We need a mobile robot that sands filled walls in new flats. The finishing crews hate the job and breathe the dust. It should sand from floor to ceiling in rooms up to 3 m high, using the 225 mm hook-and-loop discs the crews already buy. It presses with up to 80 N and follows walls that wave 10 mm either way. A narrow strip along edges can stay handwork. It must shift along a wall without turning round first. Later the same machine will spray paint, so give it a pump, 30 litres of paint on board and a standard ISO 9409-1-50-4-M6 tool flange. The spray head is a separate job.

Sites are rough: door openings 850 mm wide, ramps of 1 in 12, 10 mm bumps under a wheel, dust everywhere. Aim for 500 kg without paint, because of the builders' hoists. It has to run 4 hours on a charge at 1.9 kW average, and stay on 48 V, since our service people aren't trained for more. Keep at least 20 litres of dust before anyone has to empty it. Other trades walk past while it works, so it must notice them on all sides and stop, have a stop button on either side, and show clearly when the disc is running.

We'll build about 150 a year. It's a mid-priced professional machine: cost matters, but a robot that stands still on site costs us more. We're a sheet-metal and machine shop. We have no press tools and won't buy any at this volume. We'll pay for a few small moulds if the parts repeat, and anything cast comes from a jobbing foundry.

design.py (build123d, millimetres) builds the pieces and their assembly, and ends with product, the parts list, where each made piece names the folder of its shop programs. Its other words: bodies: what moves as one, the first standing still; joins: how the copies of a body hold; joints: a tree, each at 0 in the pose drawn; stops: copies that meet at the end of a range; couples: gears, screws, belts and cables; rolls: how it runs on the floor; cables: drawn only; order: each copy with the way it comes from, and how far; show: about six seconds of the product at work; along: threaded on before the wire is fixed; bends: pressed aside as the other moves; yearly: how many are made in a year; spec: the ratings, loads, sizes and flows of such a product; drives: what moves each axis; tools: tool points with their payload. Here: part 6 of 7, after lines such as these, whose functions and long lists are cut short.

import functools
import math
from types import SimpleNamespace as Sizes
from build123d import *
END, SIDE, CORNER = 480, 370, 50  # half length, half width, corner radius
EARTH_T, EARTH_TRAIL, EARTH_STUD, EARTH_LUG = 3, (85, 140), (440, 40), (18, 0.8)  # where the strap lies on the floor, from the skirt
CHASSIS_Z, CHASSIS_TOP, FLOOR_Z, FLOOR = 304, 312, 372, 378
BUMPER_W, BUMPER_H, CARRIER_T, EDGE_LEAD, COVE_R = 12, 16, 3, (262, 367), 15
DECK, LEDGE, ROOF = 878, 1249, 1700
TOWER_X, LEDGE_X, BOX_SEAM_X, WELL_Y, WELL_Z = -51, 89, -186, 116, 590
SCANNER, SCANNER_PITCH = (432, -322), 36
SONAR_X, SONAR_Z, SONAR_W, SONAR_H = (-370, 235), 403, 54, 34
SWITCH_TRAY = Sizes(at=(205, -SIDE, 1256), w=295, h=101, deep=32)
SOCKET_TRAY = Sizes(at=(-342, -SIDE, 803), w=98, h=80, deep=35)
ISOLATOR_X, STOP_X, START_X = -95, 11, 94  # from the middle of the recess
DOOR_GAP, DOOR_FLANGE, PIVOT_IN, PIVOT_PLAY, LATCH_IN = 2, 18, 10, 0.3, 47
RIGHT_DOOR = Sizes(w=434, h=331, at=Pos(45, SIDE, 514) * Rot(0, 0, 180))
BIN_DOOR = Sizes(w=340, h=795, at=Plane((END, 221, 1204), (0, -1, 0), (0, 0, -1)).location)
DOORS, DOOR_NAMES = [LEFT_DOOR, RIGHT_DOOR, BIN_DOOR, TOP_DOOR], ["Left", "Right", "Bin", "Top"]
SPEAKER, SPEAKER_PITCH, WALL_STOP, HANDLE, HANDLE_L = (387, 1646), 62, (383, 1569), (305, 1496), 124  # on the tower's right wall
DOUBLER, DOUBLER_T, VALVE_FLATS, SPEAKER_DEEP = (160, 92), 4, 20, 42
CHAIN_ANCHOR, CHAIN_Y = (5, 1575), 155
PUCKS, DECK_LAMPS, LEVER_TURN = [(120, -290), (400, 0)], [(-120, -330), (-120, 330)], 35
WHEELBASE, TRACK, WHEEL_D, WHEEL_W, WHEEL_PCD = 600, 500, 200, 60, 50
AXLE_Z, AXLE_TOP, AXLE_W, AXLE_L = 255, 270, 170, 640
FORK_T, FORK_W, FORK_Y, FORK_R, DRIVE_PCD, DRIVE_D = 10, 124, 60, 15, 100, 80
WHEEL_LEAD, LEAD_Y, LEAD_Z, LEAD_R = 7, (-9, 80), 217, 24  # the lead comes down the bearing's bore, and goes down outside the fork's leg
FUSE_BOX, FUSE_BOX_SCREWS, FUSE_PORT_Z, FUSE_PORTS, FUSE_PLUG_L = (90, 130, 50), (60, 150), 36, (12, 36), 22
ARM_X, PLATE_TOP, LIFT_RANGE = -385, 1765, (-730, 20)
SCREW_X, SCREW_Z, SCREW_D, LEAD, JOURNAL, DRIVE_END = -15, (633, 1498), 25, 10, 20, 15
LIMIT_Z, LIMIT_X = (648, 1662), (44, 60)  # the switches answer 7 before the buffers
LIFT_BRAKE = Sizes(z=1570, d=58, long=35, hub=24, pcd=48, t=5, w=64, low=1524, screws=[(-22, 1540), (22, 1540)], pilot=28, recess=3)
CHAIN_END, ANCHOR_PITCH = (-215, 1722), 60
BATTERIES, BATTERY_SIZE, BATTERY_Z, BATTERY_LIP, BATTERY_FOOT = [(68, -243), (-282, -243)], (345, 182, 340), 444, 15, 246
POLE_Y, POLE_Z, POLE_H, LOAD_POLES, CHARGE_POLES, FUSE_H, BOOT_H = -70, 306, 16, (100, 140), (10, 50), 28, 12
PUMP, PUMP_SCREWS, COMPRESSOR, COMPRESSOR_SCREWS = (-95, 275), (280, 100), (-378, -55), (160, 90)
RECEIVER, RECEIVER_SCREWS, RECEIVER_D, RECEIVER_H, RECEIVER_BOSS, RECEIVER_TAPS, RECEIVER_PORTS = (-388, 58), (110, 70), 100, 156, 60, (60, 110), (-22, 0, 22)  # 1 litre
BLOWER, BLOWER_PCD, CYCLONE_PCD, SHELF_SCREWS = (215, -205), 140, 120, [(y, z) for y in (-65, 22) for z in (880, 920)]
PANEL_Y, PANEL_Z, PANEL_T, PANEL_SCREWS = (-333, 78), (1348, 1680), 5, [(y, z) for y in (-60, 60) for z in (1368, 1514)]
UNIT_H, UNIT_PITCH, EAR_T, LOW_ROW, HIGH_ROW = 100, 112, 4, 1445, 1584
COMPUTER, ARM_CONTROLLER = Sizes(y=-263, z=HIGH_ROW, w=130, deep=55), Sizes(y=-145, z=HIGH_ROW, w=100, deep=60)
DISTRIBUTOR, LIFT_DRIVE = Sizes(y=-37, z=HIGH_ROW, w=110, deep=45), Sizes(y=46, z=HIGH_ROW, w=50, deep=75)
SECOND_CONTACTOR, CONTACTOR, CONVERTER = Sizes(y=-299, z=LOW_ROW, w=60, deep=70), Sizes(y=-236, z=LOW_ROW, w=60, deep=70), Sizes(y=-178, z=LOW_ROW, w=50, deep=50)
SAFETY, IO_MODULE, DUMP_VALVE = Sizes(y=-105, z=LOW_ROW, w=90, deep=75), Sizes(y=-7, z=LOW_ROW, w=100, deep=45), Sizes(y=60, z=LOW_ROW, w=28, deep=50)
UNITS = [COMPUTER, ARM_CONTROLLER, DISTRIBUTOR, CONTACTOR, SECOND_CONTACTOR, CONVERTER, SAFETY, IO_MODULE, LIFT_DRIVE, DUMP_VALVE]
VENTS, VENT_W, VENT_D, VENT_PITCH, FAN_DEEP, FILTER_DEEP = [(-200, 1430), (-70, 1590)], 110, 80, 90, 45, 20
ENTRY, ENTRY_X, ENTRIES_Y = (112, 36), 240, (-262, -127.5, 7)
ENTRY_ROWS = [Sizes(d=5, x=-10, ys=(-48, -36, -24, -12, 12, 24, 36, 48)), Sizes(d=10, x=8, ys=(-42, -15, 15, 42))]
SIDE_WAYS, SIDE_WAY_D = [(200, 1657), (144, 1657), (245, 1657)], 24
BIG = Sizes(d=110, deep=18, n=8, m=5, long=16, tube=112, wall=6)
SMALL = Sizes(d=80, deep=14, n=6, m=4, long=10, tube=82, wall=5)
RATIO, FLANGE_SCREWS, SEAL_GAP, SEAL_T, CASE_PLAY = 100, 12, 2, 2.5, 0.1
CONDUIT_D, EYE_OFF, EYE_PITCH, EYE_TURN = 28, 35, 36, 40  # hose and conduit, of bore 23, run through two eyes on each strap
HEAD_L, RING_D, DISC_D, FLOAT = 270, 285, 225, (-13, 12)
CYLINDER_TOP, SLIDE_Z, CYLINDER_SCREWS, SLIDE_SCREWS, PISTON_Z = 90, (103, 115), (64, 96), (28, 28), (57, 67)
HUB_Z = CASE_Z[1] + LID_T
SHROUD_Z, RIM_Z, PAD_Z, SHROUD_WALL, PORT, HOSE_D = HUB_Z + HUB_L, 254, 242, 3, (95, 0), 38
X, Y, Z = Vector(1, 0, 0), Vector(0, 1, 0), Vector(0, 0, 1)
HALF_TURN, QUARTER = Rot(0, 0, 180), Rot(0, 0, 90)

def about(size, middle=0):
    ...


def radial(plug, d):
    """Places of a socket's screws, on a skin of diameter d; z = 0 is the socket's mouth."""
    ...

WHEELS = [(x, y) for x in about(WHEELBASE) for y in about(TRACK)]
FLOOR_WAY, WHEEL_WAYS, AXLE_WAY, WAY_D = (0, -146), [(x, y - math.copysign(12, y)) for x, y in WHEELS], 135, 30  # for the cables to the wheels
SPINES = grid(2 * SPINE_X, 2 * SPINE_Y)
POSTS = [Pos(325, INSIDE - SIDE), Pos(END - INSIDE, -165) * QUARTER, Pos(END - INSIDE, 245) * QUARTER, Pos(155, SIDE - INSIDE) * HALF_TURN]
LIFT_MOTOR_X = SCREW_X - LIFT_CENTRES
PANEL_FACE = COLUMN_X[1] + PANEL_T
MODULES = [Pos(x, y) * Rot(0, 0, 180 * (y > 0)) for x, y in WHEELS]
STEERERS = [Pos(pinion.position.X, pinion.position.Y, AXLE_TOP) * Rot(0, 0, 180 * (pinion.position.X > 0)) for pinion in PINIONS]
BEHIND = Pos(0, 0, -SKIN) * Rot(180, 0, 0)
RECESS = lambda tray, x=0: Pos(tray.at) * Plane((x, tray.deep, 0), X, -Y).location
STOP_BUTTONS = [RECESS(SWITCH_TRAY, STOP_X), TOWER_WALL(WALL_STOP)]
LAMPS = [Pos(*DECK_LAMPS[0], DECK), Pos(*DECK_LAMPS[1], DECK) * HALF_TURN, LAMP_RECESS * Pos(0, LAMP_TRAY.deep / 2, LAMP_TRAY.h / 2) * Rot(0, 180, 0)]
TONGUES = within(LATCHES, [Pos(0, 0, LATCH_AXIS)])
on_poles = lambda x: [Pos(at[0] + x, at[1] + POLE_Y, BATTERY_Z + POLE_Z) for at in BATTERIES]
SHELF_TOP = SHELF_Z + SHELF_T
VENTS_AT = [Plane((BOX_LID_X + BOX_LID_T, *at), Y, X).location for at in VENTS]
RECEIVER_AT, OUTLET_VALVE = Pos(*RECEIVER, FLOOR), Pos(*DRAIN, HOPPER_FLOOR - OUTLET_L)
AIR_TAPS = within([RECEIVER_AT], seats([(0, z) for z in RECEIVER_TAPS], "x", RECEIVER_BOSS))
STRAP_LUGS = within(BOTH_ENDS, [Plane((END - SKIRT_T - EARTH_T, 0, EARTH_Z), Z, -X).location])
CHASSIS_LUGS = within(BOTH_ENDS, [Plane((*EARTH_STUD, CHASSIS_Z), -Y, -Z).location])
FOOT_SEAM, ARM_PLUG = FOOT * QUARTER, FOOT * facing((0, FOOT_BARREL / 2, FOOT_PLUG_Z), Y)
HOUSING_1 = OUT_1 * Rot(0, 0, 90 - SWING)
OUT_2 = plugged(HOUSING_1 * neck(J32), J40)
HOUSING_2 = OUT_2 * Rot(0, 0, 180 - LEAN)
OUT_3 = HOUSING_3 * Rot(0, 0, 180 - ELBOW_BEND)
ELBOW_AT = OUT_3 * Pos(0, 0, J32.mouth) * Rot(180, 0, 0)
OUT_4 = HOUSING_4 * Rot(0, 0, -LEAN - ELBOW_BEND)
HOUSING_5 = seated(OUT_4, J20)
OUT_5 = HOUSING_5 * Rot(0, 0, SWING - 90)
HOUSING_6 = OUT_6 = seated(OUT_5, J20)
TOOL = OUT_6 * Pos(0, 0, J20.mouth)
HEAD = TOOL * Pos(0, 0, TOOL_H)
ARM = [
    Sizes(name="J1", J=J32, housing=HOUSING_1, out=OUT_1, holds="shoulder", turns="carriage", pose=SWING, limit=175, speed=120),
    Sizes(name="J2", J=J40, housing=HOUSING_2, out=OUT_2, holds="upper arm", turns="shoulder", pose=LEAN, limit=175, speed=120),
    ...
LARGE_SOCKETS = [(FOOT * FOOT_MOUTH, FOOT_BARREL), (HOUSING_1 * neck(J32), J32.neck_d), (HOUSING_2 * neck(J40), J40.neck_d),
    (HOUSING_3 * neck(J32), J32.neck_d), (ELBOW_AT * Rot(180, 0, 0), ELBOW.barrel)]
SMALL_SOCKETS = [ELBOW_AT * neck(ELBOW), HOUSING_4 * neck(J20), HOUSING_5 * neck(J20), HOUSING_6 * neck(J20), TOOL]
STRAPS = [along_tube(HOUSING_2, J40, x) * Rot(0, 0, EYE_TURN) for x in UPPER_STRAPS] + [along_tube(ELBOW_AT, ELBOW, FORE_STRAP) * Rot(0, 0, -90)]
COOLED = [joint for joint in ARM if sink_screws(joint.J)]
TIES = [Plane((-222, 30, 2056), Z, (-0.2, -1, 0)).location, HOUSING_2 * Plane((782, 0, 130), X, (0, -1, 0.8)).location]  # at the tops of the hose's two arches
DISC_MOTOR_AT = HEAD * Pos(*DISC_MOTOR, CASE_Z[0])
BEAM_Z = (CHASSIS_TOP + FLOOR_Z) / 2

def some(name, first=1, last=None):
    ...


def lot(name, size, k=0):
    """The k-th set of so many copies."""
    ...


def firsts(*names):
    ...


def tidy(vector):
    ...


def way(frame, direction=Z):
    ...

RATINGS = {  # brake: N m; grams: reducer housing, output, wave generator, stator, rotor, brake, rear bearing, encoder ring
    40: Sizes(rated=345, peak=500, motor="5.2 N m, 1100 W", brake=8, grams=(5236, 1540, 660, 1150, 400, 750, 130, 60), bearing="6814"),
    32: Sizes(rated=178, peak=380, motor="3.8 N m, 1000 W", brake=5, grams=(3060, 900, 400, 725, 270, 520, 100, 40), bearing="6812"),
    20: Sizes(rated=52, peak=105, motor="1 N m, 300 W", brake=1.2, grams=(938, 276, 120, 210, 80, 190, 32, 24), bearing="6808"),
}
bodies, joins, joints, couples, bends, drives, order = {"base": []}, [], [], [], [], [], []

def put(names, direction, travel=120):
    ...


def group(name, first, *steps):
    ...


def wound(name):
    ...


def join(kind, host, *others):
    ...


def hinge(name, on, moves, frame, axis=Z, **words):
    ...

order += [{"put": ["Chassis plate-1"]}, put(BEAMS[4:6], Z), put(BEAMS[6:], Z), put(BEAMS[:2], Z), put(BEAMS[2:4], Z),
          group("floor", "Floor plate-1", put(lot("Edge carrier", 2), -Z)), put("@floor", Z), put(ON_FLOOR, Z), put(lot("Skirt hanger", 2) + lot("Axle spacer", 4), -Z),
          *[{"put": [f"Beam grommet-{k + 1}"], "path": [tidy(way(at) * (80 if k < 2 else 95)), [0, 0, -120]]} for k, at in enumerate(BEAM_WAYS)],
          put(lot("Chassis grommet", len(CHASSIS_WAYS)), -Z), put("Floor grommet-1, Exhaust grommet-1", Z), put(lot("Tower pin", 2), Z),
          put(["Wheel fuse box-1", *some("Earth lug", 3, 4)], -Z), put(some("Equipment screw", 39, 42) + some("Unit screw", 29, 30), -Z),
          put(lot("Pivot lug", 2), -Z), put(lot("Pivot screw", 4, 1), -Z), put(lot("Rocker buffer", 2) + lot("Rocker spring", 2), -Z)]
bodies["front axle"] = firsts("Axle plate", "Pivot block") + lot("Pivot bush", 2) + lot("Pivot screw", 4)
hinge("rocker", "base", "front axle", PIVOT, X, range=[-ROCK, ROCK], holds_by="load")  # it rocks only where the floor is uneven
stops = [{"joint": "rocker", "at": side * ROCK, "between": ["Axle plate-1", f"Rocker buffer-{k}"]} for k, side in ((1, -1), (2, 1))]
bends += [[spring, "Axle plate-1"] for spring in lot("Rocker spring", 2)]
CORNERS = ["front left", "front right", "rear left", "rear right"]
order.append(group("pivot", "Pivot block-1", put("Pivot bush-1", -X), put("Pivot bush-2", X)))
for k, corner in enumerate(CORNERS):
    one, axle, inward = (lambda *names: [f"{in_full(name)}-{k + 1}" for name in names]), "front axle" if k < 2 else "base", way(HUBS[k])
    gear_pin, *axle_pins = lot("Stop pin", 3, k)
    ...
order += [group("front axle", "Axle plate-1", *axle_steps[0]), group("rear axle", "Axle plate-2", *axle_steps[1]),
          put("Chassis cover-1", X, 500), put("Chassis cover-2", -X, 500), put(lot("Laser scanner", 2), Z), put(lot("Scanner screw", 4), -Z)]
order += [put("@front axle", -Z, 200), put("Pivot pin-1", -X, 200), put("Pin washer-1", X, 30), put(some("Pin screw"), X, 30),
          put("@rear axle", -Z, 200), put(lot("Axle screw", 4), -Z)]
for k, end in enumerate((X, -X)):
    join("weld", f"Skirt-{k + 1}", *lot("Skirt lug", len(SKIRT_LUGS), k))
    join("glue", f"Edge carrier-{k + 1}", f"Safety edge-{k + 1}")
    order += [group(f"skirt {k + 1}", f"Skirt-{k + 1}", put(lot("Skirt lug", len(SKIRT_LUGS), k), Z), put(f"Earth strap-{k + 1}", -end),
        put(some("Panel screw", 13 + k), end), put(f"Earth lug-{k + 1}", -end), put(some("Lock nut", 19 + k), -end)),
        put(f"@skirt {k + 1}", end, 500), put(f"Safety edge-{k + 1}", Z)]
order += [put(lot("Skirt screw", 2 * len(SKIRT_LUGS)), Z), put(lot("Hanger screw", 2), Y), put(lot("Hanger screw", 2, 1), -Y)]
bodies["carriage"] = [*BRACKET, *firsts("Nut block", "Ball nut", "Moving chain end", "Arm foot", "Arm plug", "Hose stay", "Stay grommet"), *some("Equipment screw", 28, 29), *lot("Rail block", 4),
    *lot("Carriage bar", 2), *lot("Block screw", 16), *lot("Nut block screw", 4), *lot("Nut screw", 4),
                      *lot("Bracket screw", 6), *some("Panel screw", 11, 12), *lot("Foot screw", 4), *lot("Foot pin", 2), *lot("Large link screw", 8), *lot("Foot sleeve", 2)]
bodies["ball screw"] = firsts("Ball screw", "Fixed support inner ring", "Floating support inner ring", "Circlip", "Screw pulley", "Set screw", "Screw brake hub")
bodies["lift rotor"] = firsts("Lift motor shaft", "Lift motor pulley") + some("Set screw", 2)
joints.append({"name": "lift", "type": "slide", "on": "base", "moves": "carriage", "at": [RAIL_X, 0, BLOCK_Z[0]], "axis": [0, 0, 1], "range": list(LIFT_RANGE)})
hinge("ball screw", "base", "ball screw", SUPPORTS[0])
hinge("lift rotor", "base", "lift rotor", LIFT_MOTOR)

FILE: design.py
stops += [{"joint": "lift", "at": at, "between": ["Ball nut-1", f"Lift buffer-{k + 1}"]} for k, at in enumerate(LIFT_RANGE)]
couples += [{"follows": "ball screw", "drive": "lift", "ratio": -360 / LEAD, "between": ["Ball screw-1", "Ball nut-1"], "unit": True},
            {"follows": "lift rotor", "drive": "ball screw", "between": ["Lift motor pulley-1", "Screw pulley-1"], "belt": "Lift belt-1"}]
drives.append({"joint": "lift", "by": firsts("Lift motor", "Lift motor shaft"), "rated": 2400, "peak": 6000, "speed": 150, "brake": True})
LOW_RAIL_SCREWS, HIGH_RAIL_SCREWS = some("Rail screw", 1, 12) + some("Rail screw", 19, 30), some("Rail screw", 13, 18) + some("Rail screw", 31, 36)
join("weld", "Column-1", "Column foot-1", "Motor plate-1")
# The fixed ring is drawn against the screw's shoulder by the support's own lock nut
join("press", "Ball screw-1", "Fixed support inner ring-1", "Floating support inner ring-1", "Screw brake hub-1")
join("snap", "Ball screw-1", "Circlip-1")
join("press", "Floating support-1", "Brake pilot-1")
join("glue", "Fixed support-1", "Lift buffer-1")
join("glue", "Floating support-1", "Lift buffer-2")
join("weld", "Bracket top-1", "Bracket back-1", "Bracket nose-1", *lot("Bracket cheek", 2))
join("weld", "Bracket back-1", *lot("Bracket cheek", 2), *lot("Keel", 2))
join("press", "Bracket top-1", *lot("Foot pin", 2))

join("snap", "Hose stay-1", "Stay grommet-1")
order += [
    group("screw drive", "Ball screw-1, Ball nut-1", put("Nut block-1", Z, 260), put(lot("Nut screw", 4), -Z), put("Lift buffer-1", -Z),
        put("Lift buffer-2", Z, 150), put("Fixed support-1, Fixed support inner ring-1", -Z),
          put("Floating support-1, Floating support inner ring-1", Z), put("Circlip-1", Z), put("Screw pulley-1", -Z), put(some("Set screw"), Y)),
    group("lift", "Column-1", put("Column foot-1", -Z), put("Motor plate-1", -X),
        *[put([f"Profile rail-{k + 1}", *lot("Rail block", 2, k)], -X) for k in (0, 1)], put(LOW_RAIL_SCREWS, -X),
          {**put(HIGH_RAIL_SCREWS, -X), "aside": {name: [0, 0, LIFT_RANGE[0]] for name in lot("Rail block", 4)}},
          put("@screw drive", -X, 250), put(lot("Support screw", 6), -X), put(lot("Carriage bar", 2), -X), put(lot("Block screw", 16), -X),
          put(lot("Nut block screw", 2), -Y), put(lot("Nut block screw", 2, 1), Y),
          put("Brake pilot-1", Z), put("Brake bracket-1", Z), put(some("Equipment screw", 30, 31), -X), put("Screw brake-1, Screw brake hub-1", Z), put(lot("Brake bolt", 3), Z),
          put(lot("Limit switch", 2), -Y), put(lot("Limit screw", 4), -Y), put(lot("Cover standoff", 4), -X)),
    put("@lift", Z, 500), put("Column bolt-1", Z), put(some("Column bolt", 2, 6), Z),
    {"put": firsts("Lift motor", "Lift motor shaft"), "path": [[0, 0, -3.5], [-120, 0, 0]]}, put(lot("Lift motor screw", 4), Z),
    put("Lift motor pulley-1", Z), put(some("Set screw", 2), Y), wound("Lift belt-1"), put(lot("Floor standoff", 4), Z)]

# ---------------------------------------------------------------- equipment, then the cabinet over it (TIG welded)
UNIT_NAMES = firsts("Computer", "Arm controller", "Power distributor", "Converter", "Safety controller", "IO module", "Lift drive", "Dump valve") + lot("Contactor", 2)
HOPPER_SIDES = firsts("Hopper inner side", "Hopper outer side")
join("weld", "Bin wall-1", *firsts("Bin floor", "Bin rim", "Bin handle"))
join("weld", "Extractor shelf-1", *lot("Bin stop", 2))
join("glue", "Extractor shelf-1", "Bin gasket-1")
join("weld", "Ledge rim-1", *HOPPER_SIDES, *lot("Hopper end", 2))
for sheet in HOPPER_SIDES:
    join("weld", sheet, *lot("Hopper end", 2), *firsts("Hopper outlet", "Hopper baffle"))
join("weld", *HOPPER_SIDES)
join("rests", "Hopper baffle-1", "Sieve-1")
join("weld", "Electrical plate-1", *firsts("Control box wall", "Control box floor"))
join("weld", "Control box wall-1", "Control box floor-1")
join("snap", "Control box floor-1", *lot("Entry grommet", 3))
join("snap", "Control box wall-1", *lot("Side grommet", 3))
join("glue", "Control box lid-1", "Control box gasket-1")
order += [
    put(lot("Battery", 2), -Y, 300), put(some("Equipment screw", 25, 27) + some("Equipment screw", 32, 34), Z, 450),
    put(lot("Main fuse", 2) + lot("Charge fuse", 2) + lot("Pole boot", 4), Z),
    group("receiver", "Air receiver-1", put("Safety valve-1, Pressure switch-1", X)), put("@receiver", Z),
    put("Airless pump-1, Compressor-1", Z), put(lot("Equipment screw", 8) + some("Equipment screw", 35, 38), Z, 450),
    group("extractor", "Extractor shelf-1", put(lot("Bin stop", 2), -Z), put("Bin gasket-1", -Z), put("Cyclone-1", Z),
        *[put(screw, Z) for screw in lot("Equipment screw", 4, 3)], put("Blower-1", Z), put(lot("Equipment screw", 4, 4), Z, 350)),
    put("@extractor", X, 400), put(lot("Equipment screw", 4, 2), X),
    group("bin", "Bin wall-1", put("Bin floor-1", -Z), put("Bin rim-1", Z), put("Bin handle-1", X)),
    {"put": ["@bin"], "path": [[0, 0, -7], [400, 0, 0]]}, put(lot("Bin knob", 2), Z, 40),
    group("controls", "Electrical plate-1", put("Control box wall-1", X), put("Control box floor-1", -Z), put(UNIT_NAMES, X, 200), put(lot("Unit screw", 2 * len(UNITS)), X, 200),
        put(lot("Lid standoff", 4), X, 200), put(lot("Entry grommet", 3), -Z), put(lot("Side grommet", 3), Y)),
    put("@controls", X, 400), put(lot("Equipment screw", 4, 5), X, 200),
    group("control box lid", "Control box lid-1", put("Control box gasket-1", -X), put("Filter fan-1, Outlet filter-1", X), put(some("Unit screw", 21, 28), -X)),
    put("@control box lid", X), put(some("Cover screw", 37, 40), X)]
door_frames, door_steps = [], []
for k, (door, side) in enumerate(zip(DOORS, DOOR_NAMES)):
    leaf, wall, latch, tongue = f"{side} door", "Right box-1" if door is RIGHT_DOOR else "Shell-1", f"Latch-{k + 1}", f"Latch tongue-{k + 1}"
    name, nuts, (stop, seal, hinge_seal) = leaf.lower(), lot("Lock nut", 2, 5 + k), firsts(f"{leaf} stop", f"{leaf} seal", f"{side} hinge seal")
    bodies[name], bodies[f"{name} latch"] = [f"{leaf}-1", latch, *nuts, hinge_seal], [tongue]
    join("glue", seal, wall, stop)
    join("glue", f"{leaf}-1", hinge_seal)
    bends += [[seal, f"{leaf}-1"], [hinge_seal, wall]]
    hinge(name, "base", name, door.at * Pos(PIVOT_IN, PIVOT_IN, door.h / 2), -Z, range=[0, 90], after={f"{name} latch": 90}, holds_by=[tongue, stop])
    hinge(f"{name} latch", name, f"{name} latch", TONGUES[k], Y, range=[0, 90], holds_by=[latch, tongue])
    join("weld", wall, stop, *lot("Hinge lug", 2, k))
    for lug, pin in zip(lot("Hinge lug", 2, k), lot("Hinge pin", 2, k)):
        join("press", lug, pin)
    inward, (low_pin, high_pin) = way(door.at, Y), lot("Hinge pin", 2, k)
    door_frames.append(put([stop, *lot("Hinge lug", 2, k)], inward, 30))
    door_steps.append([{"put": [seal], "in_place": "threaded"}, put("@bin door" if door is BIN_DOOR else f"{leaf}-1", -inward), put(low_pin, way(door.at), 20),
        put(high_pin, -way(door.at), 20), put(hinge_seal, inward, 3), put(latch, -inward), put(nuts, inward, 20), put(tongue, inward, 40)])
bodies["bin door"] += ["Lamp tray-1", "Lamp yoke-3", "Line lamp-3", "Lamp lens-3", "Lamp nut-3"]
hinge("isolator", "base", "isolator", RECESS(SWITCH_TRAY, ISOLATOR_X), range=[0, 90], holds_by=firsts("Isolator", "Isolator knob"))
bodies["isolator"] = firsts("Isolator knob")
FRAME = some("Short rail", 3, 7) + firsts("Long rail")
join("weld", "Bin door-1", "Lamp tray-1")
join("weld", "Well cover-1", *lot("Cover rib", 4))
for k, lip in enumerate(lot("Slot lip", 2)):
    join("glue", lip, *lot("Cover rib", 2, k))
    bends.append([lip, f"Keel-{k + 1}"])
join("weld", "Shell-1", *firsts("Ledge wall", "Step lid", "Switch tray", "Valve doubler"), *lot("Frame post", 4), *FRAME[:3], *FRAME[4:])
join("weld", "Ledge wall-1", "Short rail-6")
for k in range(1, 5):
    join("weld", f"Frame post-{k}", f"Post foot-{k}")
join("weld", "Left box-1", *firsts("Left lid", "Left well wall", "Socket tray"))
join("weld", "Left lid-1", "Left well wall-1")
join("weld", "Right lid-1", *firsts("Right box", "Right well wall"))
join("weld", "Right well wall-1", *firsts("Right box", "Notch floor"))
# Lights and range sensors sit on foam tape, which also seals their windows
join("glue", "Shell-1", "Step cove-1", "Corner light-1", "Range sensor-2", "Range sensor-3")
join("glue", "Left box-1", "Corner light-2", "Range sensor-1")
join("glue", "Right box-1", "Range sensor-4")
join("snap", "Right lid-1", "Hose grommet-1")
for k in (1, 2):
    join("glue", f"Scanner cover-{k}", f"Cover light-{k}")
order += [
    group("bin door", "Bin door-1", put("Lamp tray-1", -X)),
    group("hopper", HOPPER_SIDES[:1], put(HOPPER_SIDES[1:], Y), put("Hopper end-1", -X), put("Hopper end-2", X), put("Hopper outlet-1", -Z),
        put("Hopper baffle-1", Z), put("Ledge rim-1", Z), put("Outlet valve-1", -Z), put("Hose union-1", -X)),
    group("tower", "Shell-1", put("Ledge wall-1", -X), put("Switch tray-1", Y), put("Valve doubler-1", -Y), door_frames[0], *door_frames[2:],
          put(FRAME[:4], Z, 60), put("Short rail-7", -X, 60), put(lot("Post foot", 4), -Z), *[put(f"Frame post-{k + 1}", way(POSTS[k], Y), 60) for k in range(4)],
          put("Long rail-1", Y), put("Step lid-1", -X, 200), put("Step cove-1", -X), *door_steps[0], *door_steps[2], *door_steps[3], put("@hopper", Z, 700),
          put(some("Cover screw", 27, 30), Z), put("Handle-1", Y), put(lot("Handle screw", 2), -Y, 30),
          put(["Emergency stop button-2", *firsts("Paint valve", "Air regulator", "Loudspeaker", "Fixed chain end"), *lot("Cable gland", 2)], Y),
          put(["Stop contacts-2", *lot("Panel nut", 2), *lot("Gland nut", 2)], -Y, 30), put("Air coupling-1", -Y, 50), put(lot("Hose elbow", 2), -Y, 30),
          put("Panel nut-3, Valve cap-1", Y), {"put": ["Elbow nut-1"], "path": [[0, 50, 0], [0, 0, 120]]}, put(lot("Panel screw", 6), Y), put(lot("Lock nut", 6), -Y, 12),
          put("Corner light-1", -X - Y, 30), put("Range sensor-2", Y, 30), put("Range sensor-3", -Y, 30), put("Lamp yoke-1, Line lamp-1, Lamp lens-1", Z), put("Lamp nut-1", -Z, 20),
          {"put": ["Lamp yoke-3", "Line lamp-3", "Lamp lens-3"], "path": [[0, 0, 14], [90, 0, 0]]}, put("Lamp nut-3", -Z, 20)),
    put("@tower", Z, 1400), put(lot("Frame bolt", 4), -Z, 350), {"put": ["Hose union-2"], "path": [[20, 0, 0], [0, -100, 0], [-400, 0, 0], [0, 0, 200], [0, 400, 0]]}, put("Sieve-1", Z),
    put("Isolator-1, Isolator knob-1", -Y), put("Emergency stop button-1, Start button-1", -Y), {"put": ["Isolator contacts-1"], "path": [[0, 20, 0], [260, 0, 0], [0, 0, 500]]},
    *[{"put": [name], "path": [[0, 20, 0], [aside, 0, 0], [0, 0, 500]]} for name, aside in (("Stop contacts-1", 155), ("Start contacts-1", 70))],
    put("Well floor-1", -X, 500), put(some("Cover screw", 3, 6), -X),
    group("well cover", "Well cover-1", put(lot("Cover rib", 4), -X), put(lot("Slot lip", 2), -X)),
    put("@well cover", -X, 500), put(some("Cover screw", 17, 20), -X), put(some("Cover screw", 33, 36), Z),
    put("Aerial cover-1", -X - Y), put(some("Cover screw", 31, 32), -X),
    group("roof", "Roof-1", put(lot("Aerial", 2), Z), put(some("Panel nut", 4, 5), -Z)), put("@roof", Z), put(some("Cover screw", 21, 26), Z),
    group("left box", "Left box-1", put("Socket tray-1", Y), put("Left well wall-1", Y), put("Left lid-1", Z), put("Corner light-2", X + Y, 30),
        put("Range sensor-1", Y, 30), put("Charge socket-1", -Y), put(some("Panel screw", 7, 10), -Y), put(some("Lock nut", 7, 10), Y, 50)),
    put("@left box", -X, 450), put(some("Cover screw", 1, 2), -X), put(some("Cover screw", 13, 14), Y),
    group("right box", "Right box-1", put("Right well wall-1", -Y), put("Notch floor-1", -Z), door_frames[1], put("Right lid-1", Z), *door_steps[1],
        put("Hose grommet-1", Z), put("Range sensor-4", -Y, 30), put("Lamp yoke-2, Line lamp-2, Lamp lens-2", Z), put("Lamp nut-2", -Z, 20)),
    put("@right box", Z, 550), put(some("Cover screw", 7, 8), -X), put(some("Cover screw", 15, 16), -Y)]
for k, out in enumerate((X - Y, Y - X)):
    order += [group(f"scanner cover {k + 1}", f"Scanner cover-{k + 1}", put(f"Cover light-{k + 1}", -out, 30)),
        put(f"@scanner cover {k + 1}", out), put(lot("Cover screw", 2, 4 + k), X * out.X)]
order += [group("bracket", "Bracket top-1", put("Bracket back-1", -Z), put(lot("Bracket cheek", 2), -Z), put("Bracket nose-1", -Z), put(lot("Keel", 2), X),
    put(lot("Foot pin", 2), Z), put("Moving chain end-1", Y), put(some("Panel screw", 11, 12), Y)),
          put("@bracket", -X), put(lot("Bracket screw", 6), -X), put("Arm foot-1", Z), put(lot("Foot screw", 4), Z), put("Arm plug-1", Y),
          put("Hose stay-1", Z), put(some("Equipment screw", 28, 29), Z), put("Stay grommet-1", Z)]

# ---------------------------------------------------------------- arm: six modules, built on the bench
for link in ("shoulder", "upper arm", "forearm", "wrist 1", "wrist 2", "tool"):
    bodies[link] = []
FLANGE_PINS, UPPER_PINS, FORE_PINS = (1, 2, 5, 8, 9, 10), some("Link pin", 3, 4), some("Link pin", 6, 7)
caps_on = [put("Elbow cap-1", way(OUT_3)), put(lot("Cap screw", 3, 6), way(OUT_3))]
for k, joint in enumerate(ARM):
    s, i, front = joint.J.size, sum(other.J is joint.J for other in ARM[:k]), way(joint.housing)
    p, shared, rotor = (lambda name: f"{name} {s}-{i + 1}"), (lambda name: f"{name}-{k + 1}"), f"{joint.name} rotor"
    flange_screws, output_screws, shaft_screws = lot(f"Flange screw {s}", FLANGE_SCREWS, i), lot(f"Output screw {s}", joint.J.out_n, i), lot(f"Shaft screw {s}", 6, i)
    brake_screws, standoffs, board_screws, lid_screws = (lot(name, 3, k) for name in ("Brake screw", "Board standoff", "Board screw", "Cap screw"))
    bodies[joint.holds] += [*map(p, ("Housing", "Motor case", "Reducer housing", "Stator", "Brake", "Rotor bearing outer", "Dust seal", "Cap")),
        *map(shared, ("Encoder reader", "Driver board")), *flange_screws, *brake_screws, *standoffs, *board_screws, *lid_screws]
    bodies[joint.turns] += [*map(p, ("Reducer output", "Output flange", "Cable tube")), *map(shared, ("Output encoder ring", "Tube bearing inner")), *output_screws]
    bodies[rotor] = [*map(p, ("Wave generator", "Rotor shaft", "Rotor", "Rotor bearing inner", "Brake disc", "Motor encoder ring")), shared("Tube bearing outer"), *shaft_screws]
    on, moves, axis = (joint.turns, joint.holds, -Z) if k < 2 else (joint.holds, joint.turns, Z)
    # The ranges are the bare arm's. With hose and sleeve on, the controller keeps J1 and the wrist within 90 degrees of the working pose
    hinge(joint.name, on, moves, joint.housing * Pos(0, 0, joint.J.out_z / 2), axis, range=[-joint.limit - joint.pose, joint.limit - joint.pose])
    hinge(rotor, joint.holds, rotor, joint.housing)
    couples.append({"follows": rotor, "drive": joint.name, "ratio": -RATIO, "between": [p("Wave generator"), p("Reducer output")], "unit": True})
    drives.append({"joint": joint.name, "by": [p("Stator"), p("Rotor")], "rated": RATINGS[s].rated, "peak": RATINGS[s].peak, "speed": joint.speed, "brake": True})
    pin = f"Link pin-{FLANGE_PINS[k]}"
    bodies[joint.turns].append(pin)
    join("glue", p("Motor case"), p("Stator"), p("Dust seal"))  # retaining compound
    join("glue", p("Rotor shaft"), p("Rotor"), p("Motor encoder ring"))
    join("glue", p("Cable tube"), shared("Output encoder ring"))
    join("press", p("Rotor shaft"), p("Rotor bearing inner"), shared("Tube bearing outer"))
    join("press", p("Output flange"), p("Cable tube"), pin)
    cooling = [[p("Heat sink")], lot("Sink screw", 2, k), [shared("Thermal pad")]] if joint in COOLED else []
    if cooling:
        bodies[joint.holds] += sum(cooling, [])
        join("glue", p("Heat sink"), shared("Thermal pad"))
    order += [
        group(f"{joint.name} shaft", [p("Rotor shaft")], put([*map(shared, ("Tube bearing outer", "Tube bearing inner"))], front), put([p("Rotor")], -front)),
        group(f"{joint.name} gear", [*map(p, ("Reducer housing", "Reducer output", "Wave generator"))], put(f"@{joint.name} shaft", -front),
            put(shaft_screws, -front), put([p("Motor encoder ring")], -front)),
        group(f"{joint.name} cartridge", [p("Motor case")], put([p("Stator")], front), put(f"@{joint.name} gear", front, 140),
            put([p("Rotor bearing outer"), p("Rotor bearing inner")], -front), put([p("Dust seal")], front)),
        group(f"{joint.name} flange", [p("Output flange")], put([p("Cable tube")], -front), put([pin], way(joint.out, X), 60)),
        group(joint.name, [p("Housing")], put(f"@{joint.name} cartridge", front, 140), put(flange_screws, front),
            put(f"@{joint.name} flange", front, 180), put(output_screws, front),
              put([p("Brake"), p("Brake disc")], -front), put(brake_screws, -front), put([shared("Output encoder ring")], -front), put([shared("Encoder reader")], -front), put(standoffs, -front),
              *[put(names, -front) for names in cooling], put([shared("Driver board")], -front), put(board_screws, -front))]
    caps_on += [put([p("Cap")], -front, 60), put(lid_screws, -front, 60)]


def link_screws(name, plug, mouth, k):
    return [put([screw], way(mouth * place), 30) for screw, place in zip(lot(name, plug.n, k), radial(plug, plug.d))]


large = lambda k: link_screws("Large link screw", BIG, LARGE_SOCKETS[k][0], k)
small = lambda k: link_screws("Small link screw", SMALL, SMALL_SOCKETS[k], k)
sleeve = lambda link, k=1: [f"{link} sleeve left-{k}", f"{link} sleeve right-{k}"]
bodies["shoulder"] += lot("Large link screw", 8, 1) + sleeve("Shoulder")
bodies["upper arm"] += some("Large link screw", 17, 32) + firsts("Upper arm tube") + UPPER_PINS + sleeve("Upper arm") + lot("Upper arm strap", 2)
bodies["forearm"] += lot("Large link screw", 8, 4) + lot("Small link screw", 12) + firsts("Elbow", "Forearm tube",
    "Forearm strap", "Elbow cap") + FORE_PINS + lot("Cap screw", 3, 6) + sleeve("Forearm")
bodies["wrist 1"] += lot("Small link screw", 6, 2) + sleeve("Wrist")
bodies["wrist 2"] += lot("Small link screw", 6, 3) + sleeve("Wrist", 2)
join("press", "Upper arm tube-1", *UPPER_PINS)
join("press", "Forearm tube-1", *FORE_PINS)
order += [group("upper arm tube", "Upper arm tube-1", put(UPPER_PINS, way(HOUSING_2))), group("forearm tube", "Forearm tube-1", put(FORE_PINS, way(ELBOW_AT))),
          put("@J1", Z), *large(0), put("@J2", -way(OUT_2)), *large(1), put("@upper arm tube", way(HOUSING_2, X)), *large(2), put("@J3", way(HOUSING_2, X)), *large(3),
          group("forearm", "Elbow-1", put("@forearm tube", way(ELBOW_AT, X)), *small(0)),
          put("@forearm", way(OUT_3)), *large(4), put("@J4", way(ELBOW_AT, X)), *small(1),
          put("@J5", way(OUT_4)), *small(2), put("@J6", way(OUT_5)), *small(3), put("Tool flange-1", way(TOOL)), *small(4)]
# The bus leads are drawn in as the links are joined; the caps go on once all are plugged
order += caps_on

# ---------------------------------------------------------------- sanding head
OUTWARD, SIDEWAYS = way(HEAD), way(HEAD, Y)
bodies["tool"] += [*firsts("Tool flange", "Tool pin", "Head plate", "Float cylinder", "Camera", "Junction box", "Hose clamp"), *lot("Small link screw", 6, 4),
    *lot("Tool screw", 4), *lot("Cylinder screw", 4), *lot("Head guard", 2), *lot("Guard screw", 16), *lot("Distance sensor", 2)]
bodies["head"] = [*firsts("Float slide", "Belt case", "Case lid", "Lid plug", "Spindle housing", "Shroud", "Light ring", "LED ring", "Brush ring", "Disc motor", "Disc belt"),
    *firsts("Spindle seal", "Hose cuff", "Bleed knob"), *lot("Rubber mount", 4),
    *lot("Spindle bearing outer", 2), *lot("Case screw", 4), *lot("Head screw", 14), *lot("Shroud screw", 4), *lot("Shroud washer", 4)]
bodies["disc"] = [*firsts("Spindle", "Spindle key", "Spindle pulley", "Drive pin", "Sanding pad", "Foam pad", "Abrasive disc", "Pad screw"),
    *lot("Spindle bearing inner", 2), *some("Set screw", 3)]
bodies["disc rotor"] = firsts("Disc motor shaft", "Disc motor pulley") + some("Set screw", 4)
joints.append({"name": "float", "type": "slide", "on": "tool", "moves": "head", "at": tidy((HEAD * Pos(0, 0, CYLINDER_TOP)).position), "axis": tidy(OUTWARD), "range": list(FLOAT)})
hinge("disc", "head", "disc", HEAD * Pos(0, 0, HUB_Z))
hinge("disc rotor", "head", "disc rotor", DISC_MOTOR_AT)
stops += [{"joint": "float", "at": at, "between": firsts("Float slide", "Float cylinder")} for at in FLOAT]
couples.append({"follows": "disc rotor", "drive": "disc", "between": ["Disc motor pulley-1", "Spindle pulley-1"], "belt": "Disc belt-1"})
drives += [{"joint": "float", "by": firsts("Float cylinder", "Float slide"), "rated": 220, "peak": 290, "speed": 200},
           {"joint": "disc", "by": firsts("Disc motor", "Disc motor shaft"), "rated": 3, "peak": 7, "speed": 1800 * 6}]
join("press", "Tool flange-1", "Tool pin-1")
join("glue", "Spindle housing-1", *lot("Spindle bearing outer", 2))  # retaining compound
join("press", "Spindle-1", *lot("Spindle bearing inner", 2), *firsts("Spindle key", "Drive pin"))
join("snap", "Case lid-1", "Lid plug-1")
join("press", "Spindle housing-1", "Spindle seal-1")
join("press", "Shroud-1", "Hose cuff-1")
join("glue", "Shroud-1", *firsts("Light ring", "LED ring"))
# Brush ring, foam pad and abrasive disc hold by hook and loop, and are pulled off when they are worn
join("glue", "Shroud-1", "Brush ring-1")
join("glue", "Foam pad-1", "Sanding pad-1", "Abrasive disc-1")
order += [
    put("Tool pin-1", OUTWARD), put("Head plate-1", OUTWARD), put(lot("Tool screw", 4), OUTWARD),
    put("Float cylinder-1, Float slide-1", OUTWARD), put(lot("Cylinder screw", 4), OUTWARD),
    put(lot("Rubber mount", 4), OUTWARD),
    *[group(f"guard {k + 1}", f"Head guard-{k + 1}", put([f"Distance sensor-{k + 1}", fitting], out), put(lot("Guard screw", 4, 2 * k), -out))
        for k, (fitting, out) in enumerate((("Hose clamp-1", SIDEWAYS), ("Junction box-1", -SIDEWAYS)))],
    put("@guard 1", SIDEWAYS), put(some("Guard screw", 5, 6), SIDEWAYS), put("Camera-1", -SIDEWAYS), put(some("Guard screw", 7, 8), SIDEWAYS),
    put("@guard 2", -SIDEWAYS), put(lot("Guard screw", 4, 3), -SIDEWAYS),
    group("disc motor", "Disc motor-1, Disc motor shaft-1", put("Disc motor pulley-1", OUTWARD), put(some("Set screw", 4), way(HEAD, Y))),
    group("belt case", "Belt case-1", put("@disc motor", -OUTWARD), put(lot("Head screw", 4), OUTWARD)), put("@belt case", OUTWARD), put(lot("Case screw", 4), OUTWARD),
    group("shroud", "Shroud-1", put("LED ring-1", -OUTWARD), put("Light ring-1", -OUTWARD), put("Brush ring-1", OUTWARD)),
    group("spindle shaft", "Spindle-1", put("Drive pin-1", OUTWARD)),
    # A tube through the empty rear seat backs the front bearing's inner ring while the spindle is pressed in.
    # The spindle then stands on its flange, and the rear bearing is pressed on by its inner ring: no force goes through the balls.
    group("spindle", "Spindle housing-1", put("Spindle bearing outer-2, Spindle bearing inner-2", OUTWARD), put("Spindle seal-1", OUTWARD), put("@spindle shaft", OUTWARD),
        put("Spindle bearing outer-1, Spindle bearing inner-1", -OUTWARD), put("Spindle key-1", way(HEAD, X)), put("Case lid-1", -OUTWARD), put(lot("Head screw", 4, 1), -OUTWARD),
        put("Spindle pulley-1", -OUTWARD), put(some("Set screw", 3), way(HEAD, Y))),
    put("@spindle", OUTWARD), wound("Disc belt-1"), put(some("Head screw", 9, 14), OUTWARD), put("Lid plug-1", OUTWARD),
    put("@shroud", OUTWARD), put(lot("Shroud washer", 4), OUTWARD), put(lot("Shroud screw", 4), OUTWARD), put("Hose cuff-1, Bleed knob-1", -OUTWARD, 40),
    put("Sanding pad-1", OUTWARD), put(some("Pad screw"), OUTWARD), put("Foam pad-1", OUTWARD), put("Abrasive disc-1", OUTWARD)]

# ---------------------------------------------------------------- sleeve
# One seam of each pair is a zip, so that the sleeve comes off for service
for (left, right), frame in ((lot("Foot sleeve", 2), FOOT_SEAM), (sleeve("Shoulder"), HOUSING_1), (sleeve("Upper arm"), HOUSING_2),
    (sleeve("Wrist", 2), HOUSING_6), (sleeve("Wrist"), HOUSING_5), (sleeve("Forearm"), ELBOW_AT)):
    join("sew", left, right)
    order += [put([left], way(frame, -Y)), put([right], way(frame, Y))]
for strap, link in (("Upper arm strap-1", "Upper arm"), ("Upper arm strap-2", "Upper arm"), ("Forearm strap-1", "Forearm")):
    join("tie", strap, *sleeve(link))
    order.append(wound(strap))

# ---------------------------------------------------------------- cables and hoses
# Supply: two packs of 48 V 86 Ah in parallel, 8.3 kWh, each with a 50 A fuse on its pole; two-pole isolator. The charging socket goes to the managers'
#   charging ports, each with a 30 A fuse on its pole.
#   48 V drives, 80 A, through two contactors in series and the distributor, whose outputs are fused: lift drive 25 A (lift motor and its encoder),
#     wheel bus 60 A, arm controller 30 A (arm bus), disc motor 16 A, blower 20 A, pump 25 A, compressor 6 A.
#   24 V controls, 15 A, from the converter: computer (aerials, the scanners' data, and the head's camera, distance sensors, float encoder and LED ring),
#     arm controller, safety controller, IO module, filter fan, and the lift drive's logic with the motor's brake. The buses carry their CAN pairs.
# Wheel bus: two cores of 10 mm2 to the fuse box. From there each wheel drive, with its brake and encoder, has 15 A on 1.5 mm2,
#   and each steering drive, with its encoder, 7.5 A on 0.75 mm2.
# Arm bus: 48 V on two cores of 2.5 mm2 a pole, and CAN, from board to board. The controller keeps the whole arm under 30 A, 15 A a contact.
#   The leads come crimped: their contacts, 4.5 across, pass the cable tubes and then latch into keyed Mega-Fit housings, which a pin tool frees again.
#   Each driver board feeds its joint's motor, with up to 30 A through an MR60 plug, and its brake, and reads its two encoders and the thermistors
#   of bridge and winding. CAN (GH, three poles), brake (PH, two) and thermistor (SH, two) have plugs that don't fit each other's sockets.
#   The CAN pair ends in 120 ohms in the arm controller and on J6's board, whose solder jumper is shut.
# Safety controller: an input pair for each stop button and each scanner, an 8k2 input for each safety edge, and inputs for the start button as reset,
#   the contactors' mirror contacts and the lift drive's brake signal. Its 24 V outputs hold both contactors, the dump valve, the screw brake (0.46 A)
#   and the lift drive's torque, and switch the scanners' fields by the wheels' speed, which it reads on their bus.
#   A stop vents the float at once and has the drives brake; 0.5 s later it cuts them all, and the brakes fall in.
# IO module: limit switches, range sensors, pressure switch, lights, line lamps, the loudspeaker's supply and triggers, proportional valve, the safety controller's state.
# Air: the compressor fills the receiver between 6 and 7 bar. From there the regulator holds the float cylinder's rod side at a steady pressure,
#   and the proportional valve fills its piston side. Both lines pass the dump valve.
# Paint: sieve, hopper, outlet valve, pump, capped valve for the spray head. The pump's relief valve returns to the hopper, which is drained and flushed before sanding.
def stations(route):
    """A body's name holds for the points after it."""
    body = "base"
    for item in route:
        if isinstance(item, str):
            body = item
        else:
            yield body, Vector(item)


def laid(d, finish, *route):
    """Straight runs, with bends of a little over three diameters."""
    bodies_on, points = zip(*stations(route))
    runs = [b - a for a, b in zip(points, points[1:])]
    through = [[bodies_on[0], tidy(points[0]), tidy(runs[0].normalized())]]
    room = [run.length * (0.49 if 0 < k < len(runs) - 1 else 0.8) for k, run in enumerate(runs)]
    for body, corner, before, after, *spare in zip(bodies_on[1:], points[1:], runs, runs[1:], room, room[1:]):
        back = min(3.5 * d * math.tan(math.radians(before.get_angle(after)) / 2), *spare)
        for run, side in ((before, -1), (after, 1))[:1 + (back > 0.5)]:
            through.append([body, tidy(corner + run.normalized() * back * side), tidy(run.normalized())])
    return {"d": d, "finish": finish, "through": through + [[bodies_on[-1], tidy(points[-1]), tidy(runs[-1].normalized())]]}


def twin(*route):
    """Both cores of a lamp or loudspeaker."""
    return [laid(1.5, colour, *[item if isinstance(item, str) else Vector(item) + Vector(1, 1, 1) * side for item in route]) for colour, side in ((RED, 0.55), (SHEATH, -0.55))]


def hung(d, finish, *route):
    """A free curve through its points; it stays straight in eyes and glands, and bends in the long spans."""
    bodies_on, points = zip(*stations(route))
    runs = [(b - a) / (b - a).length ** 2 for a, b in zip(points, points[1:])]
    return {"d": d, "finish": finish, "through": [[body, tidy(p), tidy((a + b).normalized())] for body, p, a, b in zip(bodies_on, points, runs[:1] + runs, runs + runs[-1:])]}


def on(frame, *points):
    return [(frame * Pos(*p)).position for p in points]


def terminal(unit, row, aside=0, out=240):
    """From a unit's upper (1) or lower (-1) row of terminals, out to the loom."""
    return [(x, unit.y + aside, unit.z + row * (UNIT_H / 2 - 8)) for x in (PANEL_FACE + unit.deep + 8, out)]


def link(d, finish, start, end):
    return laid(d, finish, *start, *end[::-1])


FREE_WAYS = [[entry + y for entry in ENTRIES_Y for y in row.ys] for row in ENTRY_ROWS]


def by_floor(start, thick=False):
    """From a terminal, out through the nearest free way in the control box's floor."""
    (_, beside, z), x = start[0], ENTRY_X + ENTRY_ROWS[thick].x
    y = min(FREE_WAYS[thick], key=lambda at: abs(at - beside))
    FREE_WAYS[thick].remove(y)
    return [start[0], *[(x, beside, z)] * (abs(y - beside) > 7 * ENTRY_ROWS[thick].d), (x, y, z), (x, y, PANEL_Z[0] - 45)]


def by_side(k, aside=0, up=0):
    """Through a grommet in the control box's side."""
    return [(SIDE_WAYS[k][0] + aside, PANEL_Y[1] + y, SIDE_WAYS[k][1] + up) for y in (-22, -8, 9)]


def to_rear(start, aside, up):
    inner, _, (x, _, z) = by_side(2, aside, up)
    return [*start, (x, 20, start[-1][2] + 4), inner, (x, 102, z), (320, 102, z)]


def riser(start, lane, z, thick=False):
    """From a terminal, down the tower's rear left corner."""
    at = (330 + 18 * (lane % 6), -190 - 18 * (lane // 6))
    return [*by_floor(start, thick), (*at, 1230), (*at, z)]


def to_left(start, lane, x, z, thick=False, y=-134):
    """On over the batteries, and down between them and the well."""
    return [*riser(start, lane, LOOM_Z, thick), (x, y, LOOM_Z), (x, y, z)]


def to_right(start, lane, thick=False):
    """On behind the column, to the right side."""
    return [*riser(start, lane, LOOM_Z, thick), (150, -150, LOOM_Z), (150, -3 * lane, LOOM_Z), (150, -3 * lane, 470), (150, 165 + 2 * lane, 470)]


def over_pole(x, pack, high, z):
    return on(on_poles(x)[pack], (0, 0, high), (0, 0, z - BATTERY_Z - POLE_Z))


RED, SHEATH, GREY, YELLOW, BLUE, GREEN, HOSE = "red rubber", "black rubber", "grey rubber", "yellow rubber", "blue rubber", "green rubber", "#4a4c4e rubber"
LOOM_Z = 852
ISOLATOR_BACK = lambda x, z: on(RECESS(SWITCH_TRAY, ISOLATOR_X) * BEHIND, (x, z, 70), (x, z, 130))
BUTTON_BACK = lambda button: on(button * BEHIND, (0, 0, 75), (0, 0, 45))
CHANNEL = lambda k: terminal(IO_MODULE, -1, 6 * k - 42)
POWER_PAIR = [(RED, -12, 260), (SHEATH, 12, 249)]
POLARITIES = [(RED, FUSE_H, -1), (SHEATH, BOOT_H, 1)]
AIR_WAY = lambda row, side: terminal(DUMP_VALVE, row, 6 * side, 215 + 6 * side)
AIR_IN = [by_floor(AIR_WAY(-1, side), True)[::-1] for side in (1, -1)]
cables = [  # supply
    *[laid(9, colour, *over_pole(pole, 0, high, z), (322, -304 - 8 * side, z), (322, -304 - 8 * side, back[1].Z), (290, -206 - 14 * side, back[1].Z), *back[::-1])
        for pole, (colour, high, side) in zip(LOAD_POLES, POLARITIES) for z, back in [(830 - 12 * side, ISOLATOR_BACK(14 * side, 16 * side))]],
    *[laid(d, colour, *ends[0], *[end[1] + Y * reach for end in ends], *ends[1][::-1])  # from pack to pack
        for d, poles, z in ((9, LOAD_POLES, 818), (7, CHARGE_POLES, 836)) for pole, (colour, high, side) in zip(poles, POLARITIES)
        for reach, ends in [(85 + 10 * side, [over_pole(pole, pack, high, z - 5 * side) for pack in (0, 1)])]],
    *[laid(9, colour, *by_floor(terminal(CONTACTOR, -1, 13 * side), True), *ISOLATOR_BACK(14 * side, -16 * side)[::-1]) for colour, _, side in POLARITIES],
    *[laid(7, colour, *on(RECESS(SOCKET_TRAY), (-8 * side, 0, -35), (-8 * side, 0, -85 - 6 * side)), end[1] + Y * (62 + 6 * side), *end[::-1])
        for pole, (colour, high, side) in zip(CHARGE_POLES, POLARITIES) for end in [over_pole(pole, 1, high, 825)]],
    link(6, SHEATH, terminal(CONTACTOR, -1), terminal(CONVERTER, -1)),
    *[link(9, colour, terminal(CONTACTOR, 1, aside, out), terminal(SECOND_CONTACTOR, 1, aside, out)) for colour, aside, out in POWER_PAIR],
    *[link(9, colour, terminal(SECOND_CONTACTOR, -1, aside, out), terminal(DISTRIBUTOR, -1, aside - 32, out)) for colour, aside, out in POWER_PAIR],
    link(8, SHEATH, terminal(DISTRIBUTOR, -1, 43), terminal(LIFT_DRIVE, 1, 10)),
    link(8, SHEATH, terminal(DISTRIBUTOR, 1, -40), terminal(ARM_CONTROLLER, 1, 10)),
    *[link(5, GREY, terminal(CONVERTER, 1, aside), end) for aside, end in ((-16, terminal(COMPUTER, -1)), (-8, terminal(ARM_CONTROLLER, -1)),
        (0, terminal(LIFT_DRIVE, -1, -16)), (8, terminal(IO_MODULE, 1, -40)), (16, terminal(SAFETY, 1, -14)))],
    *twin(*terminal(CONVERTER, -1, 12), (255, *VENTS[0]), VENTS_AT[0].position),
    *[link(4, GREY, terminal(COMPUTER, 1, aside), end) for aside, end in ((55, terminal(ARM_CONTROLLER, 1, -35)), (45, terminal(IO_MODULE, 1, -25)),
        (35, terminal(LIFT_DRIVE, 1, -10)), (25, terminal(DISTRIBUTOR, 1, -20)), (15, terminal(SAFETY, 1, -22)))],
    *[link(4, GREY, terminal(SAFETY, *at), end) for at, end in (((-1, -36), terminal(CONTACTOR, -1, 22)), ((1, -36), terminal(SECOND_CONTACTOR, 1, 22)),
        ((1, 20), terminal(DUMP_VALVE, -1)), ((1, 28), terminal(IO_MODULE, 1, 15)), ((1, 12), terminal(LIFT_DRIVE, -1, 16)))],
    laid(10, "orange rubber", *to_left(terminal(LIFT_DRIVE, -1), 1, LIFT_MOTOR_X, 420, True), (LIFT_MOTOR_X, -40, 420)),
    laid(8, SHEATH, *to_right(terminal(DISTRIBUTOR, -1, 32), 6, True), (PUMP[0] - 40, 177, 470), (PUMP[0] - 40, PUMP[1] - 54, 470)),
    laid(7, SHEATH, *by_floor(terminal(DISTRIBUTOR, -1, 14), True), (225, BLOWER[1], 1260), (225, BLOWER[1], SHELF_TOP + 245)),
    laid(5, SHEATH, *to_left(terminal(DISTRIBUTOR, -1, 23), 5, -220, FLOOR + 42, True), *[(COMPRESSOR[0] + x, COMPRESSOR[1], FLOOR + 42) for x in (120, 70)])]
TO_EDGE = [(365, -325, 470), (365, -325, 355), (EDGE_LEAD[0], -325, 355), (EDGE_LEAD[0], -345, EDGE_LEAD[1]), (EDGE_LEAD[0], -SIDE, EDGE_LEAD[1])]

cables += [  # sensors and lights
    *twin(*by_floor(CHANNEL(14)), (270, 90, 1290), (420, 90, 1270), (420, 100, 1200), "bin door", *on(LAMPS[2], (55, 20, 110), (55, 20, -21), (0, 0, -21), (0, 0, -12))),
    *twin(*to_right(CHANNEL(13), 13), (-60, 191, 470), (-60, 215, 585), (*DECK_LAMPS[1], 700), (*DECK_LAMPS[1], DECK - 12)),
    *twin(*riser(CHANNEL(12), 12, LOOM_Z), (*DECK_LAMPS[0], LOOM_Z), (*DECK_LAMPS[0], DECK - 12)),
    laid(3, GREY, *to_right(CHANNEL(11), 11), (-250, 187, 470), (-250, 310, SONAR_Z), (-250, SIDE - 18, SONAR_Z)),
    *twin(*to_right(CHANNEL(10), 10), (-300, 185, 470), (-385, 280, 474), (-385, SIDE - 7.5, 474)),
    laid(3, GREY, *to_right(CHANNEL(9), 9), (-SONAR_X[0], 195, SONAR_Z), (-SONAR_X[0], SIDE - 18, SONAR_Z)),
    *twin(*to_right(CHANNEL(8), 8), (385, 200, 474), (385, SIDE - 7.5, 474)),
    laid(3, GREY, *riser(CHANNEL(7), 25, 520), (284, -320, 450), (284, -360, SONAR_Z), (SONAR_X[1] + 31, -360, SONAR_Z)),
    *twin(*riser(CHANNEL(6), 27, 474), (385, 7.5 - SIDE, 474)),
    laid(3, GREY, *to_left(CHANNEL(5), 7, -170, SONAR_Z), (SONAR_X[0], -310, SONAR_Z), (SONAR_X[0], 18 - SIDE, SONAR_Z)),
    *twin(*to_left(CHANNEL(4), 15, -160, 415), (-310, -358, 415), (-310, -356, 474), (-385, -345, 474), (-385, 7.5 - SIDE, 474)),
    laid(5, SHEATH, *to_left(CHANNEL(3), 4, -230, 550), (-230, -80, 550), (COMPRESSOR[0] - 56, COMPRESSOR[1], 550), (COMPRESSOR[0] - 56, COMPRESSOR[1], FLOOR + 120)),
    laid(3, GREY, *to_left(CHANNEL(2), 17, -210, AIR_TAPS[1].position.Z), *on(AIR_TAPS[1], (0, 0, 80), (0, 0, 40))),
    laid(3, GREY, *riser(CHANNEL(1), 3, LOOM_Z), (150, -150, LOOM_Z), (130, -110, LOOM_Z), (100, -106, 800), (100, -106, LIMIT_Z[0]), (LIMIT_X[1] + 8, -106, LIMIT_Z[0])),
    laid(3, GREY, *by_floor(CHANNEL(0)), (100, -116, 1310), (100, -106, LIMIT_Z[1]), (LIMIT_X[1] + 8, -106, LIMIT_Z[1])),
    laid(5, GREY, *to_rear(terminal(IO_MODULE, 1, -5), 4, -2), (325, WELL_Y - SPEAKER_DEEP - 75, SPEAKER[1]), *[(SPEAKER[0], WELL_Y - SPEAKER_DEEP - y, SPEAKER[1]) for y in (75, 0)]),
    laid(3, SHEATH, *by_floor(terminal(COMPUTER, -1, -50)), *[(x, PUCKS[0][1], z) for x, z in ((90, 1310), (90, ROOF - 17), (PUCKS[0][0] - 6, ROOF - 14))]),
    laid(3, SHEATH, *to_rear(terminal(COMPUTER, 1, -35), 0, 4), (*PUCKS[1], 1660), (*PUCKS[1], ROOF - 14))]
cables += [  # stop circuit
    laid(4, GREY, *by_floor(terminal(SAFETY, -1, 36)), (90, -130, 1310), (90, -125, 1684), (30, -108, 1686), (10, -92, 1694), (10, -30, 1694), (-4, -6, 1680),
        (-4, -6, 1640), (6, -6, 1625), (6, -6, LIFT_BRAKE.z + LIFT_BRAKE.long)),
    laid(4, YELLOW, *to_rear(terminal(SAFETY, 1, 36), -4, -2), *BUTTON_BACK(STOP_BUTTONS[1])),
    laid(5, YELLOW, *riser(terminal(SAFETY, -1, 28), 29, 560), (*SCANNER, 450), (*SCANNER, CHASSIS_TOP + 95)),
    laid(5, YELLOW, *to_right(terminal(SAFETY, -1, 20), 2), (-330, 169, 470), (-SCANNER[0], -SCANNER[1], 470), (-SCANNER[0], -SCANNER[1], CHASSIS_TOP + 95)),
    *[laid(4, YELLOW, *by_floor(terminal(SAFETY, -1, aside)), *BUTTON_BACK(button)) for aside, button in ((12, STOP_BUTTONS[0]), (4, RECESS(SWITCH_TRAY, START_X)))],
    laid(3, YELLOW, *riser(terminal(SAFETY, -1, -4), 26, 560), *TO_EDGE),
    laid(3, YELLOW, *to_right(terminal(SAFETY, -1, -12), 14), (-310, 193, 470), *on(HALF_TURN, *TO_EDGE))]
cables += [laid(3.6, GREEN, *on(low, (EARTH_LUG[0], 0, 2.4), (150, 0, 6)), *on(high, (45, 0, 6), (EARTH_LUG[0], 0, 2.4))) for low, high in zip(STRAP_LUGS, CHASSIS_LUGS)]

# The wheel bus goes straight down to the fuse box. The drives' leads lie between chassis and floor, pass the beams in grommets, and get their plugs' housings last.
# A wheel's lead is torsion cable for 360 degrees a metre: it is fast in its guide, and twists along the half metre up to its plug.
BUS_Z, PORT_Z = 357, CHASSIS_Z - FUSE_PORT_Z
cables += [laid(d, colour, *to_left(start, lane, x, PORT_Z, d > 5, FLOOR_WAY[1] + y), (x, -FUSE_BOX[1] / 2 - FUSE_PLUG_L, PORT_Z)) for d, colour, start, lane, x, y in (
    (7, RED, terminal(DISTRIBUTOR, -1, 5), 18, -5.5, 3), (7, SHEATH, terminal(DISTRIBUTOR, -1, -5), 19, 5.5, 3), (4, GREY, terminal(SAFETY, -1, -22), 20, 0, 7))]
cables += [  # the scanners' data
    laid(5, GREY, *riser(terminal(COMPUTER, -1, -20), 28, 560, True), (SCANNER[0] - 14, SCANNER[1], 450), (SCANNER[0] - 14, SCANNER[1], CHASSIS_TOP + 95)),
    laid(5, GREY, *to_right(terminal(COMPUTER, -1, -30), 16, True), (-320, 197, 470), *[(14 - SCANNER[0], -SCANNER[1], z) for z in (470, CHASSIS_TOP + 95)])]
for k, corner in enumerate(CORNERS):
    (x, y), axle, (end, side) = SPINES[k], "front axle" if k < 2 else "base", (math.copysign(1, v) for v in WHEELS[k])
    branch = lambda port, aside: [(end * (FUSE_BOX[0] / 2 + FUSE_PLUG_L), side * port, PORT_Z), *[(end * (AXLE_WAY + aside), side * 4, z) for z in (PORT_Z, BEAM_Z - aside)],
        (x, side * 4, BEAM_Z - aside), (x, y + side * 35, BEAM_Z - aside), (x, 2 * y, BUS_Z - aside)]
    cables += [laid(5, SHEATH, *branch(FUSE_PORTS[1], -4), axle, *on(STEERERS[k], (130, 0, BUS_Z - AXLE_TOP + 3), (130, 0, 70))),
               laid(WHEEL_LEAD, SHEATH, *branch(FUSE_PORTS[0], 3), (WHEELS[k][0], side * 170, BUS_Z), (*WHEEL_WAYS[k], BUS_Z), axle, (*WHEEL_WAYS[k], 285), f"{corner} fork",
                    *on(MODULES[k], (0, LEAD_Y[0], 268), *[(0, at, LEAD_Z) for at in LEAD_Y], (0, LEAD_Y[1], (WHEEL_D + DRIVE_D) / 2)))]

# Hoses, and the cables that follow the lift in its chain; the chain's links and the hoses' ribs are left smooth
CHAIN = [(CHAIN_ANCHOR[0], CHAIN_Y, CHAIN_ANCHOR[1] + 12), (CHAIN_ANCHOR[0], CHAIN_Y, 1380),
    (CHAIN_ANCHOR[0], CHAIN_Y, 1240), ((CHAIN_ANCHOR[0] + CHAIN_END[0]) / 2, CHAIN_Y, 1130),
         "carriage", (CHAIN_END[0], CHAIN_Y, 1400), (CHAIN_END[0], CHAIN_Y, 1600), (CHAIN_END[0], CHAIN_Y, CHAIN_END[1] + 12)]
through_eye = lambda strap, aside: on(strap, *[(-aside, BIG.tube / 2 + EYE_OFF, z) for z in about(40)])
SIDE_BY_SIDE = (HOSE_D + CONDUIT_D) / 2
through_tie = lambda tie, aside: on(tie, *[(-min(aside, SIDE_BY_SIDE), 0, z) for z in about(8)])
up_the_arm = lambda aside: ["shoulder", (-238 + aside, -70, 1953 - aside), (-238 + aside, -128, 1857), (-280 + aside / 2, -170 + aside, 1806 + aside / 2), "upper arm",
                            *on(HOUSING_2, (-60, 160, 5 + aside), (90, 112, -20 + aside)), *through_eye(STRAPS[0], aside), *through_eye(STRAPS[1], aside),
                            *on(HOUSING_2, (545, 108, 5 + aside), (690 - aside / 2, 92, 59 + aside)), *through_tie(TIES[1], aside), "forearm",
                            *on(ELBOW_AT, (170, -125 + aside, -150)), *on(STRAPS[2], *[(x, SMALL.tube / 2 + EYE_OFF, -aside) for x in (20, 6, -6, -20)]),
                            *on(ELBOW_AT, (305 - aside, 167, -146), (335 - aside, 330, -118 - aside))]
AIR_Z = 570
ON_COMPRESSOR = lambda x, high: [(COMPRESSOR[0] + x, COMPRESSOR[1], z) for z in (FLOOR + high, AIR_Z)]
ON_RECEIVER = lambda k: on(RECEIVER_AT, *[(RECEIVER_PORTS[k], 0, z) for z in (RECEIVER_H + 8, AIR_Z - FLOOR)])
AIR_RISER = lambda x, lane: [(x, -70, AIR_Z), (x, -134, AIR_Z), (x, -134, LOOM_Z + 10), (lane, -280, LOOM_Z + 10), (lane, -280, 1290)]
